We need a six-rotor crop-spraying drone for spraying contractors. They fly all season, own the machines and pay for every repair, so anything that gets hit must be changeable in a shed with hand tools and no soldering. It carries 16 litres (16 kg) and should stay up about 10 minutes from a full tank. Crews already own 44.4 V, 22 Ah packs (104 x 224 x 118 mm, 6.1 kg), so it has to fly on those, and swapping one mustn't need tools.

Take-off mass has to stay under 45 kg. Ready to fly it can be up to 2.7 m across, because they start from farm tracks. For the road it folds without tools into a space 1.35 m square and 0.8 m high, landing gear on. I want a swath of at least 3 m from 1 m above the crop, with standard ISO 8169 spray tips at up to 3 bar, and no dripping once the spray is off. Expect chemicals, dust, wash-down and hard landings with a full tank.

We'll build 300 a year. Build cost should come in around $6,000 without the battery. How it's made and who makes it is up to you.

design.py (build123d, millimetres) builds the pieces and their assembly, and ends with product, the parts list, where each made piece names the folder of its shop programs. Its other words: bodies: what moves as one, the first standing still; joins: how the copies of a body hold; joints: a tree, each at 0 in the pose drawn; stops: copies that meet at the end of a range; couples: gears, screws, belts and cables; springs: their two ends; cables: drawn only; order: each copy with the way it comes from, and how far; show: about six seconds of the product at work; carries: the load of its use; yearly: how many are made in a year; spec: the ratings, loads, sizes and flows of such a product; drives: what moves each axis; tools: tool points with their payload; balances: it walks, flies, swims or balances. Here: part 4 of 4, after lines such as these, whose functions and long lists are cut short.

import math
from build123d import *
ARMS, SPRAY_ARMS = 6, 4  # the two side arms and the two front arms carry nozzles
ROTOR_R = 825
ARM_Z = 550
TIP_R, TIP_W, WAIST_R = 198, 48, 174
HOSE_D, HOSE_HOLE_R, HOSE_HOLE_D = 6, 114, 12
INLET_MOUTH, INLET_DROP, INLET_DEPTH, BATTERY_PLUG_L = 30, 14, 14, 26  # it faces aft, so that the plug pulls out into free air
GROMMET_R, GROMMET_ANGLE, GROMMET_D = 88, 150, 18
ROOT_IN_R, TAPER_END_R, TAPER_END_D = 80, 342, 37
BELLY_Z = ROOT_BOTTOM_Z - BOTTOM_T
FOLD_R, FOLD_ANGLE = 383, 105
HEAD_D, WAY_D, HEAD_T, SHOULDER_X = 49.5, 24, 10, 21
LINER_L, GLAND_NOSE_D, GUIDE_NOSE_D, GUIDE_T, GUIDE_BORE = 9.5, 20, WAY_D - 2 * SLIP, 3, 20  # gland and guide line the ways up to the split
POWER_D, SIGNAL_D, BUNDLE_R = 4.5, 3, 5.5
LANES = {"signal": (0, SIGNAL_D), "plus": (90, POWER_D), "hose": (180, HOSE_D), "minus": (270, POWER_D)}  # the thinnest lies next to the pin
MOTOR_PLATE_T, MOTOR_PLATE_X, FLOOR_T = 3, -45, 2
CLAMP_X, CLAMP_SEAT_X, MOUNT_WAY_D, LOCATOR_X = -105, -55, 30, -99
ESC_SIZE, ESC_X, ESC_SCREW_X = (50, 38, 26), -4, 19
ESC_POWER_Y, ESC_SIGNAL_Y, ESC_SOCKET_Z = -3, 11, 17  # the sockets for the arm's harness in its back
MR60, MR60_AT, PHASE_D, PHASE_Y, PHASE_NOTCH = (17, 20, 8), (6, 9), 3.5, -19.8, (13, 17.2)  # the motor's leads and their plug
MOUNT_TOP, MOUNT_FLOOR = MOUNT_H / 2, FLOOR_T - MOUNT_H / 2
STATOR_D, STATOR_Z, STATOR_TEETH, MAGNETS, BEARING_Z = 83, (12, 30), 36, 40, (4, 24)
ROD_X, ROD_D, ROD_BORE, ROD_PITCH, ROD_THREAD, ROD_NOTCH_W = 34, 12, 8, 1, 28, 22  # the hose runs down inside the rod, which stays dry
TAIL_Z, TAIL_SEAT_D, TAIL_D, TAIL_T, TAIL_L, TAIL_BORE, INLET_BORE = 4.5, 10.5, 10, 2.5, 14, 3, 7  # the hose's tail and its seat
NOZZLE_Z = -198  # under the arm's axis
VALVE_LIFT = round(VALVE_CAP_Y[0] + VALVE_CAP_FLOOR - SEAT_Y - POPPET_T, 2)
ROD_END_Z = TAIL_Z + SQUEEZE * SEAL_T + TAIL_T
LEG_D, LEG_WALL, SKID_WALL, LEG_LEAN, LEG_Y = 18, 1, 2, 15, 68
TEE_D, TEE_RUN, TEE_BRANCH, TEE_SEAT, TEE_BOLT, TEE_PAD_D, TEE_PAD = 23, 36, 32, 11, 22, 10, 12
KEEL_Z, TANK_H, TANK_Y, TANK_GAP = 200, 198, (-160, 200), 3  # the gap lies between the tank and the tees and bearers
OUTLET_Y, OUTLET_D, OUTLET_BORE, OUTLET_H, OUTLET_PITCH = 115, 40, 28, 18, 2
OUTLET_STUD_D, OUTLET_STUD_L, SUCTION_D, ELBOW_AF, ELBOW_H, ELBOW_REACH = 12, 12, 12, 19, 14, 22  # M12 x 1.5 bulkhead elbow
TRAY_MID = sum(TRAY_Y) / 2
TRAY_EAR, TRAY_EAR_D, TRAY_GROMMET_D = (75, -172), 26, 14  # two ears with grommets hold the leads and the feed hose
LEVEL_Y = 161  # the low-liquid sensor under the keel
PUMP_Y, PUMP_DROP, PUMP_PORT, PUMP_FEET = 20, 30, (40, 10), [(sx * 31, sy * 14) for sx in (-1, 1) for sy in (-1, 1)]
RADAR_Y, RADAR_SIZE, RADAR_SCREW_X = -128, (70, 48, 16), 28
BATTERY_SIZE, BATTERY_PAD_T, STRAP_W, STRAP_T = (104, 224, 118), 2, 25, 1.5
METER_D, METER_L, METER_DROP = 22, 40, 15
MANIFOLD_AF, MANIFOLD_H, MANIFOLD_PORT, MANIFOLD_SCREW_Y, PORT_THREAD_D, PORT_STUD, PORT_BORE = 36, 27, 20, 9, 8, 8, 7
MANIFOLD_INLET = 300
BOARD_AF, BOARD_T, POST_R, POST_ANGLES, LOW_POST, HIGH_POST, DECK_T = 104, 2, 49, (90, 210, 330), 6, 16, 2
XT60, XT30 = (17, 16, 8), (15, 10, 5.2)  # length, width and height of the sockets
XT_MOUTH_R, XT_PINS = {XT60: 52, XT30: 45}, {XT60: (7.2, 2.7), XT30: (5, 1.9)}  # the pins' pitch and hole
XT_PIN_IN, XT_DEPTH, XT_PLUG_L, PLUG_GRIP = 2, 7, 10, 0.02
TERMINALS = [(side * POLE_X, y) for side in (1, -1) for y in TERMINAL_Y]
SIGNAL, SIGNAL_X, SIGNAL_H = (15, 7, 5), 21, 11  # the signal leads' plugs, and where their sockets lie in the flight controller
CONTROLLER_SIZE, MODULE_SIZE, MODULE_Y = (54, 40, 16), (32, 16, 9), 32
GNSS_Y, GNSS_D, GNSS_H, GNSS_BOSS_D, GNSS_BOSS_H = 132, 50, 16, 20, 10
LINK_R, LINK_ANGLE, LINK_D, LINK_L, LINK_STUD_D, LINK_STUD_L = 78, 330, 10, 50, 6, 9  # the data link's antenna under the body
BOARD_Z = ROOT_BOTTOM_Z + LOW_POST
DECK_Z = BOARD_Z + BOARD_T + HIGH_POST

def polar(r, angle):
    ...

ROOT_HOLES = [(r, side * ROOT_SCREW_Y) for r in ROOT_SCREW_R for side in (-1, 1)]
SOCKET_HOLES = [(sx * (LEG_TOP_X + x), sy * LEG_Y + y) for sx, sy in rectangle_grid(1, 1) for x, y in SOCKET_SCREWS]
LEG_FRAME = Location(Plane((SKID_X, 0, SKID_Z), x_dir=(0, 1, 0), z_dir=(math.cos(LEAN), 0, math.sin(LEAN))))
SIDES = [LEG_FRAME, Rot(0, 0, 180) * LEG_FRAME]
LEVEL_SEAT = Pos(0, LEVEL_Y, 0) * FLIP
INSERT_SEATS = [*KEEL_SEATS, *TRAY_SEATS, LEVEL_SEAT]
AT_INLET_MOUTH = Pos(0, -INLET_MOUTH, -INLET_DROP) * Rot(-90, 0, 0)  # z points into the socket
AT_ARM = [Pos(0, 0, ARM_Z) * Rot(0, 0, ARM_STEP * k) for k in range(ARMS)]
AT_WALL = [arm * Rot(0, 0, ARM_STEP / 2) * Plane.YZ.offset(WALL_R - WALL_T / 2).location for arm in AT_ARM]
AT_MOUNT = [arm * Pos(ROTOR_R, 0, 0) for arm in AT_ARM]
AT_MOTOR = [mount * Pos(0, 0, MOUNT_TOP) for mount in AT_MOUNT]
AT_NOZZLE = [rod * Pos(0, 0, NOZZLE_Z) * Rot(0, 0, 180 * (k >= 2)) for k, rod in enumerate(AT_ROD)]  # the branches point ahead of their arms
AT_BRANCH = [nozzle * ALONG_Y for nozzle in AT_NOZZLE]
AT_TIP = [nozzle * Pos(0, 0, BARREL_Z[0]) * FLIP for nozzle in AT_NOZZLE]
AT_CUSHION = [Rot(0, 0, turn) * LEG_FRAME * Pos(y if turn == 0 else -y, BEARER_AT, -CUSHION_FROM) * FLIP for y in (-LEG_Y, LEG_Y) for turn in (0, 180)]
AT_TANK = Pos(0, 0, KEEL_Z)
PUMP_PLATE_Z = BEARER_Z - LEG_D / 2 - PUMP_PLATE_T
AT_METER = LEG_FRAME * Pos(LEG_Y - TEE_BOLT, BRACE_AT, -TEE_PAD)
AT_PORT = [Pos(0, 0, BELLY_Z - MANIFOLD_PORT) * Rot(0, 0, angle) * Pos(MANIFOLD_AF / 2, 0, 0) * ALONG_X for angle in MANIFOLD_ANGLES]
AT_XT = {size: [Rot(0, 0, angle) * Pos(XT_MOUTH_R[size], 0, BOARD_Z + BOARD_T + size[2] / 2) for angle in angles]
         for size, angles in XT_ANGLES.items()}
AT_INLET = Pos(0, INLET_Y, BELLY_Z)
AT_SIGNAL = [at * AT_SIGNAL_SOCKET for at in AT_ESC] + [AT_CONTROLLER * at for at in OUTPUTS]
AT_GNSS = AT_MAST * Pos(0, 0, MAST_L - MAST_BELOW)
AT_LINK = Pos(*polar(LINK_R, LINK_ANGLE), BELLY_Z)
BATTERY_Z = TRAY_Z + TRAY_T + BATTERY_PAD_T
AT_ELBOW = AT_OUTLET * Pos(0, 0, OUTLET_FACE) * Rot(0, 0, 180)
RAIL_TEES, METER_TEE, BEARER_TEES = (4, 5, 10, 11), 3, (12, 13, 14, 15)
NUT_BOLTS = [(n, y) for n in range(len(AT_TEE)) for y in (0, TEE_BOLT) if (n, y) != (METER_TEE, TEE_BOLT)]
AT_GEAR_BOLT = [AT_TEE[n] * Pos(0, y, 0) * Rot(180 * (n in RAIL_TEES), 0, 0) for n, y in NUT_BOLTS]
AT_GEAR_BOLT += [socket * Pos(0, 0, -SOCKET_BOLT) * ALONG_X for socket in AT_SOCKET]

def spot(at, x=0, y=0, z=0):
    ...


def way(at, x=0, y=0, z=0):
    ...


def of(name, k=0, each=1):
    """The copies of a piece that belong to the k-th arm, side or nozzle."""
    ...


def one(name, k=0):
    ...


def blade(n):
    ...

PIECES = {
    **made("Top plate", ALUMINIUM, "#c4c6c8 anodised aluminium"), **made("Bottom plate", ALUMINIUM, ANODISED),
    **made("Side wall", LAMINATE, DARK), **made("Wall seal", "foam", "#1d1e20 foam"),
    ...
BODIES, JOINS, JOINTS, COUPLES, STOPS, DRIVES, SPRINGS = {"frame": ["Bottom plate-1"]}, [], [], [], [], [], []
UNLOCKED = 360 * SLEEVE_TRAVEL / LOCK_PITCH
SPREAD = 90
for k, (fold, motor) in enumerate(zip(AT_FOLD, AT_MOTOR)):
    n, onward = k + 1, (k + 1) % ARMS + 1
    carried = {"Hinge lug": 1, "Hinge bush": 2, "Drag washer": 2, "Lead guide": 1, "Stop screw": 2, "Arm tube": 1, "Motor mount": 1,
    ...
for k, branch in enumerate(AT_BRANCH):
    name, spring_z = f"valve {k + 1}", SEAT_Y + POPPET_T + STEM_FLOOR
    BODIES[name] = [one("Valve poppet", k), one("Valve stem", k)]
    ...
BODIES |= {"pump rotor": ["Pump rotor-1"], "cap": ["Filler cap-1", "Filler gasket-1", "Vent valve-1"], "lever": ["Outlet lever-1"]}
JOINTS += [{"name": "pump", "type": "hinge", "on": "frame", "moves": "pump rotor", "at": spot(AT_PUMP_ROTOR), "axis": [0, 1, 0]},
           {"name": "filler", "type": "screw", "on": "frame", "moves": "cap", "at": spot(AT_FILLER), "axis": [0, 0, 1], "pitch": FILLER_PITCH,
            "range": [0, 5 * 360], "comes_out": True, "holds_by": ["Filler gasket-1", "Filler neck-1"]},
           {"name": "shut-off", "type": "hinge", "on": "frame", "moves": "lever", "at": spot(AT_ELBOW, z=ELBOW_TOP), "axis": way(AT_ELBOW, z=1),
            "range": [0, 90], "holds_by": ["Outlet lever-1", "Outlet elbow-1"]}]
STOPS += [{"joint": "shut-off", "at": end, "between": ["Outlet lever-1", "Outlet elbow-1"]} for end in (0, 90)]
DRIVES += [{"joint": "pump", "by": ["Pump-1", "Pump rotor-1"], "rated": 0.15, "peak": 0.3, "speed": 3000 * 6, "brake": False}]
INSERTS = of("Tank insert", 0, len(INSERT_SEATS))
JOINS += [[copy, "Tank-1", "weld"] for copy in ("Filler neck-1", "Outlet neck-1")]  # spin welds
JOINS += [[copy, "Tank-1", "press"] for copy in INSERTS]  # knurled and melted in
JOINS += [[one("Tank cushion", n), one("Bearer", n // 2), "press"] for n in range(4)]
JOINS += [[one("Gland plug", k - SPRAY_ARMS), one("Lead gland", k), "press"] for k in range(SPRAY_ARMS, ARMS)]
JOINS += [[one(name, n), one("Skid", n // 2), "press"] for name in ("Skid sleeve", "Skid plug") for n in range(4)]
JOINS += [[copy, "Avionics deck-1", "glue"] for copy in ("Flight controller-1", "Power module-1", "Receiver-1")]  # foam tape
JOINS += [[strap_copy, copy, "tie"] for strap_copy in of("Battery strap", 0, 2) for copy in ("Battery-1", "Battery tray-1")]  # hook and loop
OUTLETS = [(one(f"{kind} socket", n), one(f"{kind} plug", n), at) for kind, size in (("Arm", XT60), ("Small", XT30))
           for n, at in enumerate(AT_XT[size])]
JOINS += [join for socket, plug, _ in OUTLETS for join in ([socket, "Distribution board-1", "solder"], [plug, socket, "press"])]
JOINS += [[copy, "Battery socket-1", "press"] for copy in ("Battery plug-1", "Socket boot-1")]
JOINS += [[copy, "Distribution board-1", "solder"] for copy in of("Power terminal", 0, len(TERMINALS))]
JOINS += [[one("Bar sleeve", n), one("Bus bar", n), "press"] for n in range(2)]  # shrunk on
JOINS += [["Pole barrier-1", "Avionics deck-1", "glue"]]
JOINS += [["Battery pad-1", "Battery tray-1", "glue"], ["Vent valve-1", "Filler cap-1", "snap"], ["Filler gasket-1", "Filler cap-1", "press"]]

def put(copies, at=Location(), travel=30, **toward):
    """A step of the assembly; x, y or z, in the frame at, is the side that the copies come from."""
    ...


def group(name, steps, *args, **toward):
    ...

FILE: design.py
def arm_steps(k):
    """The harness has its plugs on. It is drawn through root and fork and gets its gland; lug, sleeve, tube and mount are threaded over its outer end.
    The motor's plug goes down through the plate's keyhole, and its screws are driven through the empty bay.
    All three plugs then hang out below, and go into the controller before the floor goes up."""
    at = AT_ARM[k]
    (top_screw, low_screw), (top_stop, low_stop), (top_drag, low_drag), (top_bush, low_bush) = (
        of(name, k, 2) for name in ("Fork screw", "Stop screw", "Drag washer", "Hinge bush"))
    gland = [put(one("Lead gland", k), at, x=1)]
    if k >= SPRAY_ARMS:
        gland = group(f"gland {k + 1}", [put(one("Lead gland", k)), put(one("Gland plug", k - SPRAY_ARMS), at, x=-1)], at, x=1)
    lug = [put(one("Hinge lug", k)), put(top_bush, z=1), put(low_bush, z=-1), put(top_drag, z=1), put(low_drag, z=-1),
           put(one("Lead guide", k), at, 70, x=1)]
    motor_unit = [*[one(f"Motor {part}", k) for part in ("base", "grommet", "stator", "rotor", "circlip")], *of("Motor bearing", k, 2)]
    floor = [put(one("Mount floor", k)), put(one("Speed controller", k), z=1), put(of("Controller screw", k, 2), z=-1),
             put([one(plug, k) for plug in ("Motor plug", "Controller plug", "Signal plug")], at, 12, x=-1)]
    rod = group(f"rod {k + 1}", [put(one("Drop rod", k)), put(one("Rod nut", k), z=1)], z=-1) if k < SPRAY_ARMS else []
    return [put(one("Arm root", k)), put(one("Hinge fork", k), at, 40, x=1), put(top_screw, z=1), put(low_screw, z=-1), *gland,
            *group(f"lug {k + 1}", lug, at, x=1), put(one("Hinge pin", k), travel=45, z=1),
            *group(f"sleeve {k + 1}", [put(one("Lock sleeve", k)), put(one("Sleeve ring", k), at, x=1)], at, 100, x=1),
            put(one("Arm tube", k), at, 70, x=1), put(top_stop, z=1), put(low_stop, z=-1),
            put(one("Motor mount", k), at, 60, x=1), put(one("Locating screw", k), z=1), put(of("Clamp screw", k, 2), at, y=1), *rod,
            put(one("Motor plate", k), z=1), put(of("Mount screw", k, 4), z=1), put(motor_unit, z=1), put(of("Motor screw", k, 4), travel=60, z=-1),
            *group(f"floor {k + 1}", floor, travel=50, z=-1), put(of("Floor screw", k, 4), z=-1)]


def propeller_steps(k):
    washers = of("Blade washer", k, 4)
    steps = [put(one("Propeller hub", k)), put(of("Blade bolt", k, 2), travel=35, z=-1),
             *[put(copies, z=1) for copies in (of("Blade bush", k, 2), of("Wave washer", k, 2), washers[0::2], blade(2 * k), blade(2 * k + 1),
                                               washers[1::2], one("Hub cap", k), of("Nut washer", k, 2), of("Blade nut", k, 2))]]
    return [*group(f"propeller {k + 1}", steps, z=1), put(of("Hub screw", k, 4), z=1)]


def nozzle_steps(k):
    """The tail is pushed into the hose below the rod and drawn up into it; the nozzle is screwed on until it seals, and the nut is jammed down on it."""
    valve = group(f"valve {k + 1}", [put(one("Valve stem", k)), put(one("Valve poppet", k), AT_BRANCH[k], z=-1)], AT_BRANCH[k], z=1)
    steps = [put(one("Nozzle body", k)), put(one("Tail seal", k), z=1), *valve,
             *[put(one(name, k), AT_BRANCH[k], z=1) for name in ("Valve spring", "Valve seal", "Valve cap")],
             *[put(one(name, k), z=-1) for name in ("Tip seal", "Spray tip", "Tip cap")]]
    return [put(one("Nozzle nut", k), z=-1), put(one("Hose tail", k), z=-1), *group(f"nozzle {k + 1}", steps, z=-1)]


def bolt_steps(numbers):
    """Gear bolts and then their nuts, each from its own side."""
    steps = []
    for name, z in (("Gear bolt", 1), ("Gear nut", -1)):
        sides = {}
        for n in numbers:
            sides.setdefault(tuple(way(AT_GEAR_BOLT[n], z=z)), []).append(one(name, n))
        steps += [{"put": copies, "from": list(side), "travel": 35} for side, copies in sides.items()]
    return steps


def leg_frame_steps(k):
    """Brace, bearers' tees, rail and sockets slide on to the two legs. The frame is then pushed sideways on to the bearers."""
    at, tees, legs, bearer_tees = SIDES[k], of("Tee", k, 6), of("Leg", k, 2), BEARER_TEES[2 * k:2 * k + 2]
    bolts = [n for n, (tee_number, y) in enumerate(NUT_BOLTS) if tee_number // 6 == k or (tee_number in bearer_tees and not y)]
    brace, rail = (group(f"{name} {k + 1}", [put(one("Brace", 2 * k + n)), put(tees[2 * n + 2], at, x=-1), put(tees[2 * n + 3], at, x=1)], at, 400, y=1)
                   for n, name in enumerate(("brace", "rail")))
    steps = [put(one("Skid", k)), put(tees[0], at, 220, x=-1), put(tees[1], at, 220, x=1), put(legs, at, y=1), *brace,
             put([one("Tee", n) for n in bearer_tees], at, 400, y=1), *rail, put(of("Leg socket", k, 2), at, 45, y=1),
             *bolt_steps(bolts + [len(NUT_BOLTS) + 2 * k + n for n in range(2)])]
    for n, end in enumerate((-1, 1)):
        steps += [put(one("Skid plug", 2 * k + n), at, x=end), put(one("Skid sleeve", 2 * k + n), at, 130, x=end)]
    return [*group(f"leg frame {k + 1}", steps, at, 45, z=1), *bolt_steps([NUT_BOLTS.index((n, TEE_BOLT)) for n in bearer_tees])]


def tank_steps():
    steps = [put("Tank-1"), put("Filler neck-1", z=1), put("Outlet neck-1", z=-1), *[put(copy, seat, z=1) for copy, seat in zip(INSERTS, INSERT_SEATS)]]
    for k in range(2):
        cushions = [put(one("Tank cushion", n), AT_CUSHION[n], 130, z=-1) for n in (2 * k, 2 * k + 1)]
        steps += group(f"bearer {k + 1}", [put(one("Bearer", k)), *cushions], z=-1)
    pump = [put("Pump plate-1"), put(["Pump-1", "Pump rotor-1"], z=-1), put("Terrain radar-1", z=-1),
            put(of("Pump screw", 0, 4) + of("Radar screw", 0, 2), z=1)]
    cap = [put("Filler cap-1"), put("Vent valve-1", z=-1), put("Filler gasket-1", z=-1)]
    outlet = [put("Outlet cap-1"), put(["Outlet elbow-1", "Outlet lever-1"], z=-1), put("Outlet nut-1", z=1)]
    return steps + [*group("pump", pump, z=-1), put(of("Tank washer", 0, 4), z=-1), put(of("Tank bolt", 0, 4), travel=35, z=-1),
                    put("Level sensor-1", z=-1), put("Strainer-1", travel=45, z=-1), *group("outlet", outlet, z=-1),
                    put("Battery tray-1", travel=70, z=1), put(of("Tray washer", 0, 4), z=1), put(of("Tray screw", 0, 4), z=1),
                    put(of("Tray grommet", 0, 2), z=1), put("Battery pad-1", travel=70, z=1), *group("cap", cap, z=1)]


def board_steps():
    """The bars are screwed on at the bench, and to the battery socket once the board is fast."""
    steps = [put("Distribution board-1"), put([socket for socket, _, _ in OUTLETS] + of("Power terminal", 0, len(TERMINALS)), z=1)]
    for n in range(2):
        steps += group(f"bar {n + 1}", [put(one("Bus bar", n)), put(one("Bar sleeve", n), travel=110, y=-1)], z=1)
    return [put(of("Board post", 0, 3), z=1), *group("board", [*steps, put(of("Terminal screw", 0, len(TERMINALS)), z=1)], z=1),
            put(of("Deck post", 0, 3), z=1), *group("deck", [put("Avionics deck-1"), put("Pole barrier-1", z=-1)], z=1),
            put(of("Post screw", 0, 3), travel=40, z=1), put(of("Post nut", 0, 3), z=-1), put(of("Contact screw", 0, 2), z=1),
            put("Socket boot-1", z=1)]


def top_steps():
    mast = [put("Antenna mast-1"), put("Mast nut-2", z=-1), put("Mast nut-3", z=1), put("GNSS antenna-1", z=1)]
    return [put("Top plate-1"), *group("mast", mast, z=1), put("Mast nut-1", z=-1)]


FITTINGS = of("Branch fitting", 0, SPRAY_ARMS) + ["Feed fitting-1"]
ORDER = [put("Bottom plate-1"), put("Link antenna-1", z=-1), put("Link nut-1", z=1),
         *group("manifold", [put("Manifold-1"), *[put(copy, at, z=1) for copy, at in zip(FITTINGS, AT_PORT)]], z=-1),
         put(of("Manifold screw", 0, 2), z=1), put("Grommet-1", z=1), put("Battery socket-1", z=-1), put(of("Battery socket screw", 0, 2), z=1),
         *board_steps(), put(["Flight controller-1", "Power module-1", "Receiver-1"], z=1)]
for k in range(ARMS):
    ORDER += [*group(f"arm {k + 1}", arm_steps(k), travel=60, z=1), put(of("Bottom screw", k, len(ROOT_HOLES)), z=-1),
              put(one("Arm plug", k), AT_XT[XT60][k], 12, x=1), put(one("Signal plug", ARMS + k), AT_SIGNAL[ARMS + k], 12, x=1)]
ORDER += [put(of("Hose grommet", 0, SPRAY_ARMS), z=-1),
          *group("gear", [*tank_steps(), *leg_frame_steps(0), *leg_frame_steps(1)], travel=60, z=-1), put(of("Socket screw", 0, len(SOCKET_HOLES)), z=1),
          put("Flow meter-1", LEG_FRAME, z=-1), put("Meter bolt-1", LEG_FRAME, 35, z=1),
          *[put(one("Small plug", n), at, 12, x=1) for n, at in enumerate(AT_XT[XT30])]]
for k, at in enumerate(AT_WALL):
    ORDER += group(f"wall {k + 1}", [put(one("Side wall", k)), put(one("Wall seal", k), at, z=-1)], travel=55, z=1)
ORDER += [*group("top", top_steps(), z=1), put(of("Top screw", 0, ARMS * len(ROOT_HOLES)), z=1)]
ORDER += [step for k in range(SPRAY_ARMS) for step in nozzle_steps(k)] + [step for k in range(ARMS) for step in propeller_steps(k)]
ORDER += [put("Battery-1", travel=260, y=-1), {"put": of("Battery strap", 0, 2), "in_place": "threaded"}, put("Battery plug-1", travel=40, y=-1)]


def runs(d, corners, at=Location(), body="frame"):
    """The points of a lead or hose along straight runs, whose corners are bent at 3.3 diameters."""
    points = [Vector(spot(at, *p)) for p in corners]
    ways = [(b - a).normalized() for a, b in zip(points, points[1:])]
    through = [(points[0], ways[0])]
    for point, into, out in zip(points[1:], ways, ways[1:]):
        back = 3.3 * d * math.tan(math.radians(into.get_angle(out)) / 2)
        through += [(point, (into + out).normalized())] if back < 2 else [(point - into * back, into), (point + out * back, out)]
    return [[body, [round(v, 2) for v in p], [round(v, 4) for v in t]] for p, t in [*through, (points[-1], ways[-1])]]


def cable(d, finish, corners, at=Location(), body="frame"):
    return {"d": d, "finish": finish, "through": runs(d, corners, at, body)}


def arm_cable(k, name, finish, inboard, outboard):
    """A lead or hose of the k-th arm, in its lane. Beyond the guide the bundle lies in a loose twist, which pays out as the arm folds."""
    place, d = LANES[name]
    at, arm, lane = AT_ARM[k], f"arm {k + 1}", polar(BUNDLE_R, place)
    start, end = FOLD_R + FOLD_FREE, FOLD_R + FOLD_FREE + TWISTS * TWIST_PITCH
    through = runs(d, [*inboard, (TIP_R, *lane), (FOLD_R - HEAD_T + LINER_L, *lane)], at)
    through += [[arm, spot(at, x, *lane), way(at, x=1)] for x in (FOLD_R + HEAD_T - LINER_L, start - TWIST_PITCH / 4)]
    for n in range(1, 4 * TWISTS):
        angle = place + 90 * n
        through += [[arm, spot(at, start + n * TWIST_PITCH / 4, *polar(TWIST_R, angle)), way(at, TWIST_PITCH, *polar(math.tau * TWIST_R, angle + 90))]]
    return {"d": d, "finish": finish, "through": through + runs(d, [(end + TWIST_PITCH / 4, *lane), (ROTOR_R + CLAMP_SEAT_X - 25, *lane), *outboard], at, arm)}


# Rails
#   44.4 V (50.4 V full), 103 A hovering, 320 A for seconds: battery with its 250 A slow fuse - two 6 AWG leads a pole - 250 A anti-spark plug and
#       socket - one sleeved 12 x 3 copper bar a pole, 2.9 A/mm2 hovering - four 85 A terminals a pole, 340 A, on the distribution board.
#       Pulling the plug cuts every drive.
#   44.4 V, 17 A hovering, 53 A peak, six times: board - XT60 - two 12 AWG leads through root, gland, guide and tube - XT60 - 80 A speed controller,
#       which limits the current - MR60 - three phase leads through the motor plate and the notch in the motor's foot.
#   44.4 V, 1.4 A: board - 5 A fuse - XT30 - twin lead - the pump's driver.
#   5 V, 3 A: board - 1 A fuse - XT30 - two 22 AWG leads - power module - flight controller, which feeds the receiver, the GNSS antenna on its mast
#       and the payload bus.
# Signals
#   Flight controller outputs 1 to 6 - one lead each, with a keyed plug at both ends - speed controllers. The transmitter's disarm switch stops all six.
#   Payload bus (CAN and 5 V): flight controller - terrain radar - the pump's driver, which also reads the flow meter and the level sensor.
#   Receiver - coaxial lead - link antenna.
# Liquid: strainer - shut-off elbow - loop of 12 mm hose - pump - 8 mm hose - flow meter - 8 mm hose - manifold - four 6 mm hoses inside the arms
#   and the drop rods - hose tails - valves - tips. It wets only plastics, rubber and stainless steel.
RED, BLACK_LEAD, HOSE = "red rubber", "black rubber", "#55585c plastic"
PLUG_Z, SIGNAL_Z = BOARD_Z + BOARD_T + XT60[2] / 2, DECK_Z + DECK_T + SIGNAL_H
ESC_BACK, PUMP_Z = ROTOR_R + ESC_X - ESC_SIZE[0] / 2, PUMP_PLATE_Z - PUMP_DROP
FOLD_FREE, TWISTS, TWIST_R, TWIST_PITCH = 60, 3, 12, 90  # the twist gives 55 mm, and the fold takes 41 in the outer lane
BATTERY_LOOP_Y, BATTERY_LEAD_Z = -225, BATTERY_Z + 85  # the pack's leads stand in a loop behind it, which gives the plug its travel


def into_controller(y):
    """The last run of a lead, into its plug in the speed controller's back."""
    return [(ESC_BACK - XT_PLUG_L - back, y, MOUNT_FLOOR + ESC_SOCKET_Z) for back in (10, 0)]


CABLES = []
for k in range(ARMS):
    plug_end, z = XT_MOUTH_R[XT60] + XT_PLUG_L, PLUG_Z - ARM_Z
    for side, name, finish in ((1, "plus", RED), (-1, "minus", BLACK_LEAD)):
        inboard = [(plug_end, 3.6 * side, z), (ROOT_IN_R, 3.6 * side, z), (HOSE_HOLE_R - 10, 7 * side, z)]
        CABLES += [arm_cable(k, name, finish, inboard, into_controller(ESC_POWER_Y + 3.6 * side))]
    output = AT_ARM[k].inverse() * AT_SIGNAL[ARMS + k]
    inboard = [spot(output, XT_PLUG_L), spot(output, XT_PLUG_L + 6), (ROOT_IN_R, 0, SIGNAL_Z - ARM_Z)]
    CABLES += [arm_cable(k, "signal", BLACK_LEAD, inboard, into_controller(ESC_SIGNAL_Y))]
    for n in (-1, 0, 1):  # the phase leads lie in a loop on the controller
        x, z, y = n * (PHASE_D + 0.1), MOUNT_FLOOR + ESC_SIZE[2] + 5.8 - n * (PHASE_D + 0.1), MR60_AT[1] - n * (PHASE_D + 0.1)
        loop = [(x, PHASE_Y, MOUNT_TOP + STATOR_Z[0]), (x, PHASE_Y, z), (-30, PHASE_Y, z), (-30, y, z),
                (ESC_X + MR60_AT[0] - XT_PLUG_L, y, MOUNT_FLOOR + ESC_SIZE[2] + MR60[2] / 2 - n)]
        CABLES += [cable(PHASE_D, BLACK_LEAD, loop, AT_MOUNT[k], f"arm {k + 1}")]
    if k < SPRAY_ARMS:
        low, high = BELLY_Z - MANIFOLD_PORT - ARM_Z, MOUNT_TOP - MOTOR_PLATE_T - HOSE_D / 2 - 1.5
        CABLES += [arm_cable(k, "hose", HOSE, [(MANIFOLD_AF / 2 + 16, 0, low), (HOSE_HOLE_R, 0, low), (HOSE_HOLE_R, 0, 3)],
                             [(ESC_BACK - 7, 0, high), (ROTOR_R + ROD_X, 0, high), (ROTOR_R + ROD_X, 0, NOZZLE_Z + ROD_END_Z - TAIL_T + TAIL_L)])]
for side, finish in ((1, RED), (-1, BLACK_LEAD)):
    _, y, z = spot(AT_INLET * AT_INLET_MOUTH, z=-BATTERY_PLUG_L)
    CABLES += [cable(8, finish, [(x, TRAY_MID - BATTERY_SIZE[1] / 2, BATTERY_LEAD_Z), (x, BATTERY_LOOP_Y, BATTERY_LEAD_Z), (x, BATTERY_LOOP_Y, z), (x, y, z)])
               for x in (4.5 * side, 13.5 * side)]
AT_GROMMET, (AT_PUMP_PLUG, AT_MODULE_PLUG) = Rot(0, 0, GROMMET_ANGLE), AT_XT[XT30]
PUMP_LEAD, BUS_LEAD = spot(AT_GROMMET, GROMMET_R, 2.8)[:2], spot(AT_GROMMET, GROMMET_R, -2.8)[:2]
METER_IN, METER_OUT = spot(AT_METER, 6 - METER_L / 2, 0, -METER_DROP - METER_D / 2 - 10), spot(AT_METER, -4 - METER_L, 0, -METER_DROP)
FEED, PORT_Y, RADAR_Z = polar(150, MANIFOLD_INLET), PUMP_Y + PUMP_PORT[1], PUMP_PLATE_Z - RADAR_SIZE[2] / 2
PUMP_DOWN, BUS_DOWN, FEED_DOWN = (-TRAY_EAR[0] - 2, TRAY_EAR[1]), (2.5 - TRAY_EAR[0], TRAY_EAR[1]), TRAY_EAR  # through the tray's grommets
SUCTION, LOOP_X = spot(AT_ELBOW, ELBOW_REACH, 0, ELBOW_H), -110  # the loop lets the outlet cap turn and drop, and the hose pull out
CABLES += [
    cable(5, BLACK_LEAD, [spot(AT_PUMP_PLUG, XT_PLUG_L), (*PUMP_LEAD, PLUG_Z + 2), (*PUMP_LEAD, 490), (*PUMP_DOWN, 490), (*PUMP_DOWN, PUMP_Z),
                          (PUMP_DOWN[0], 10, PUMP_Z), (-26, 10, PUMP_Z)]),
    cable(4, BLACK_LEAD, [(-CONTROLLER_SIZE[0] / 2, 17, SIGNAL_Z - 4), (*BUS_LEAD, SIGNAL_Z - 4), (*BUS_LEAD, 480), (*BUS_DOWN, 480), (*BUS_DOWN, RADAR_Z),
                          (BUS_DOWN[0], RADAR_Y, RADAR_Z), (-RADAR_SIZE[0] / 2, RADAR_Y, RADAR_Z)]),
    cable(3, BLACK_LEAD, [(-28, RADAR_Y + RADAR_SIZE[1] / 2, RADAR_Z), (-28, -60, PUMP_Z + 16), (-22, PUMP_Y - 24, PUMP_Z + 16)]),
    cable(3, BLACK_LEAD, [(26, PUMP_Y - 5, PUMP_Z + 12), spot(AT_METER, -28, 0, -METER_DROP - METER_D / 2)]),
    cable(3, BLACK_LEAD, [spot(AT_TANK * LEVEL_SEAT, 9, 0, 7), (50, LEVEL_Y, KEEL_Z - 7), (50, OUTLET_Y - 20, PUMP_Z + 12), (15, LEG_Y, PUMP_Z + 12),
                          (15, PUMP_Y + 24, PUMP_Z + 12)]),
    *[cable(2, finish, [spot(AT_MODULE_PLUG, XT_PLUG_L, y), spot(AT_MODULE_PLUG, 30, y), spot(AT_MODULE_PLUG, 30, y, HIGH_POST + 6),
                        (MODULE_SIZE[0] / 2, MODULE_Y + y, DECK_Z + 9)])
      for finish, y in ((RED, -XT_PINS[XT30][0] / 2), (BLACK_LEAD, XT_PINS[XT30][0] / 2))],
    *[cable(3, BLACK_LEAD, [(0, side * (MODULE_Y - MODULE_SIZE[1] / 2), DECK_Z + 6), (0, side * CONTROLLER_SIZE[1] / 2, DECK_Z + 6)])
      for side in (-1, 1)],
    cable(3, BLACK_LEAD, [spot(AT_GNSS, z=2), (0, GNSS_Y, ARM_Z), (0, 95, ARM_Z), (0, 62, SIGNAL_Z + 2), (0, CONTROLLER_SIZE[1] / 2, SIGNAL_Z + 2)]),
    cable(2, BLACK_LEAD, [spot(AT_LINK, z=LINK_STUD_L), spot(AT_LINK, z=DECK_Z + 8 - BELLY_Z), (MODULE_SIZE[0] / 2, -MODULE_Y, DECK_Z + 8)]),
    cable(SUCTION_D, HOSE, [SUCTION, (LOOP_X, *SUCTION[1:]), (LOOP_X, PORT_Y, PUMP_Z), (-PUMP_PORT[0], PORT_Y, PUMP_Z)]),
    cable(8, HOSE, [(PUMP_PORT[0], PORT_Y, PUMP_Z), (56, PORT_Y, PUMP_Z), METER_IN]),
    cable(8, HOSE, [METER_OUT, (METER_OUT[0], -25, METER_OUT[2]), (*FEED_DOWN, METER_OUT[2]), (*FEED_DOWN, BELLY_Z - MANIFOLD_PORT),
                    (*FEED, BELLY_Z - MANIFOLD_PORT), spot(AT_PORT[-1], z=16)]),
]


def every(joint, value, count=ARMS):
    return {joint.format(n + 1): value for n in range(count)}


PAYLOAD_KG, THRUST = 16, 150  # newtons from one rotor at its peak torque
product = {
    "name": "Six-rotor folding crop sprayer",
    "yearly": 300,
    "pieces": PIECES, "bodies": BODIES, "joins": JOINS, "joints": JOINTS, "couples": COUPLES, "stops": STOPS, "springs": SPRINGS,
    "drives": DRIVES, "cables": CABLES, "order": ORDER,
    "balances": True,
    "tools": [{"on": "Tank-1", "at": spot(AT_TANK, y=25, z=TANK_H / 2), "payload_kg": PAYLOAD_KG}],
    "carries": [{"on": ["Tank-1"], "newtons": round(PAYLOAD_KG * 9.81)},
                {"on": ["Battery tray-1"], "newtons": round(PIECES["Battery"]["grams"] * 0.00981)}],
    "show": [{"move": every("lock {}.turn", UNLOCKED), "seconds": 0.6}, {"move": every("fold {}", FOLD_ANGLE), "seconds": 1.2},
             {"move": every("fold {}", 0), "seconds": 1.2},
             {"move": every("lock {}.turn", 0), "seconds": 0.6}, {"move": every("blade {}a", SPREAD) | every("blade {}b", SPREAD), "seconds": 0.8},
             {"move": every("rotor {}", 1440) | every("valve {}", VALVE_LIFT, SPRAY_ARMS) | {"pump": 1440}, "seconds": 2.6, "steady": True}],
    "spec": {
        "grams": 22300,
        "volts": 44.4, "watts": 4600, "run_hours": 0.17,
        "loads": [{"on": "Motor plate-1", "newtons": THRUST, "way": [0, 0, 1], "at": spot(AT_MOTOR[0])}, {"in": "Nozzle body-1", "bar": 3}],
        "flows": [{"of": "water", "bar": 3, "in": spot(AT_NOZZLE[0], z=ROD_END_Z + 5), "out": spot(AT_TIP[0], z=3), "open": {"valve 1": VALVE_LIFT},
                   "shut": {"valve 1": 0}, "bore": 2.5}],
    },
}
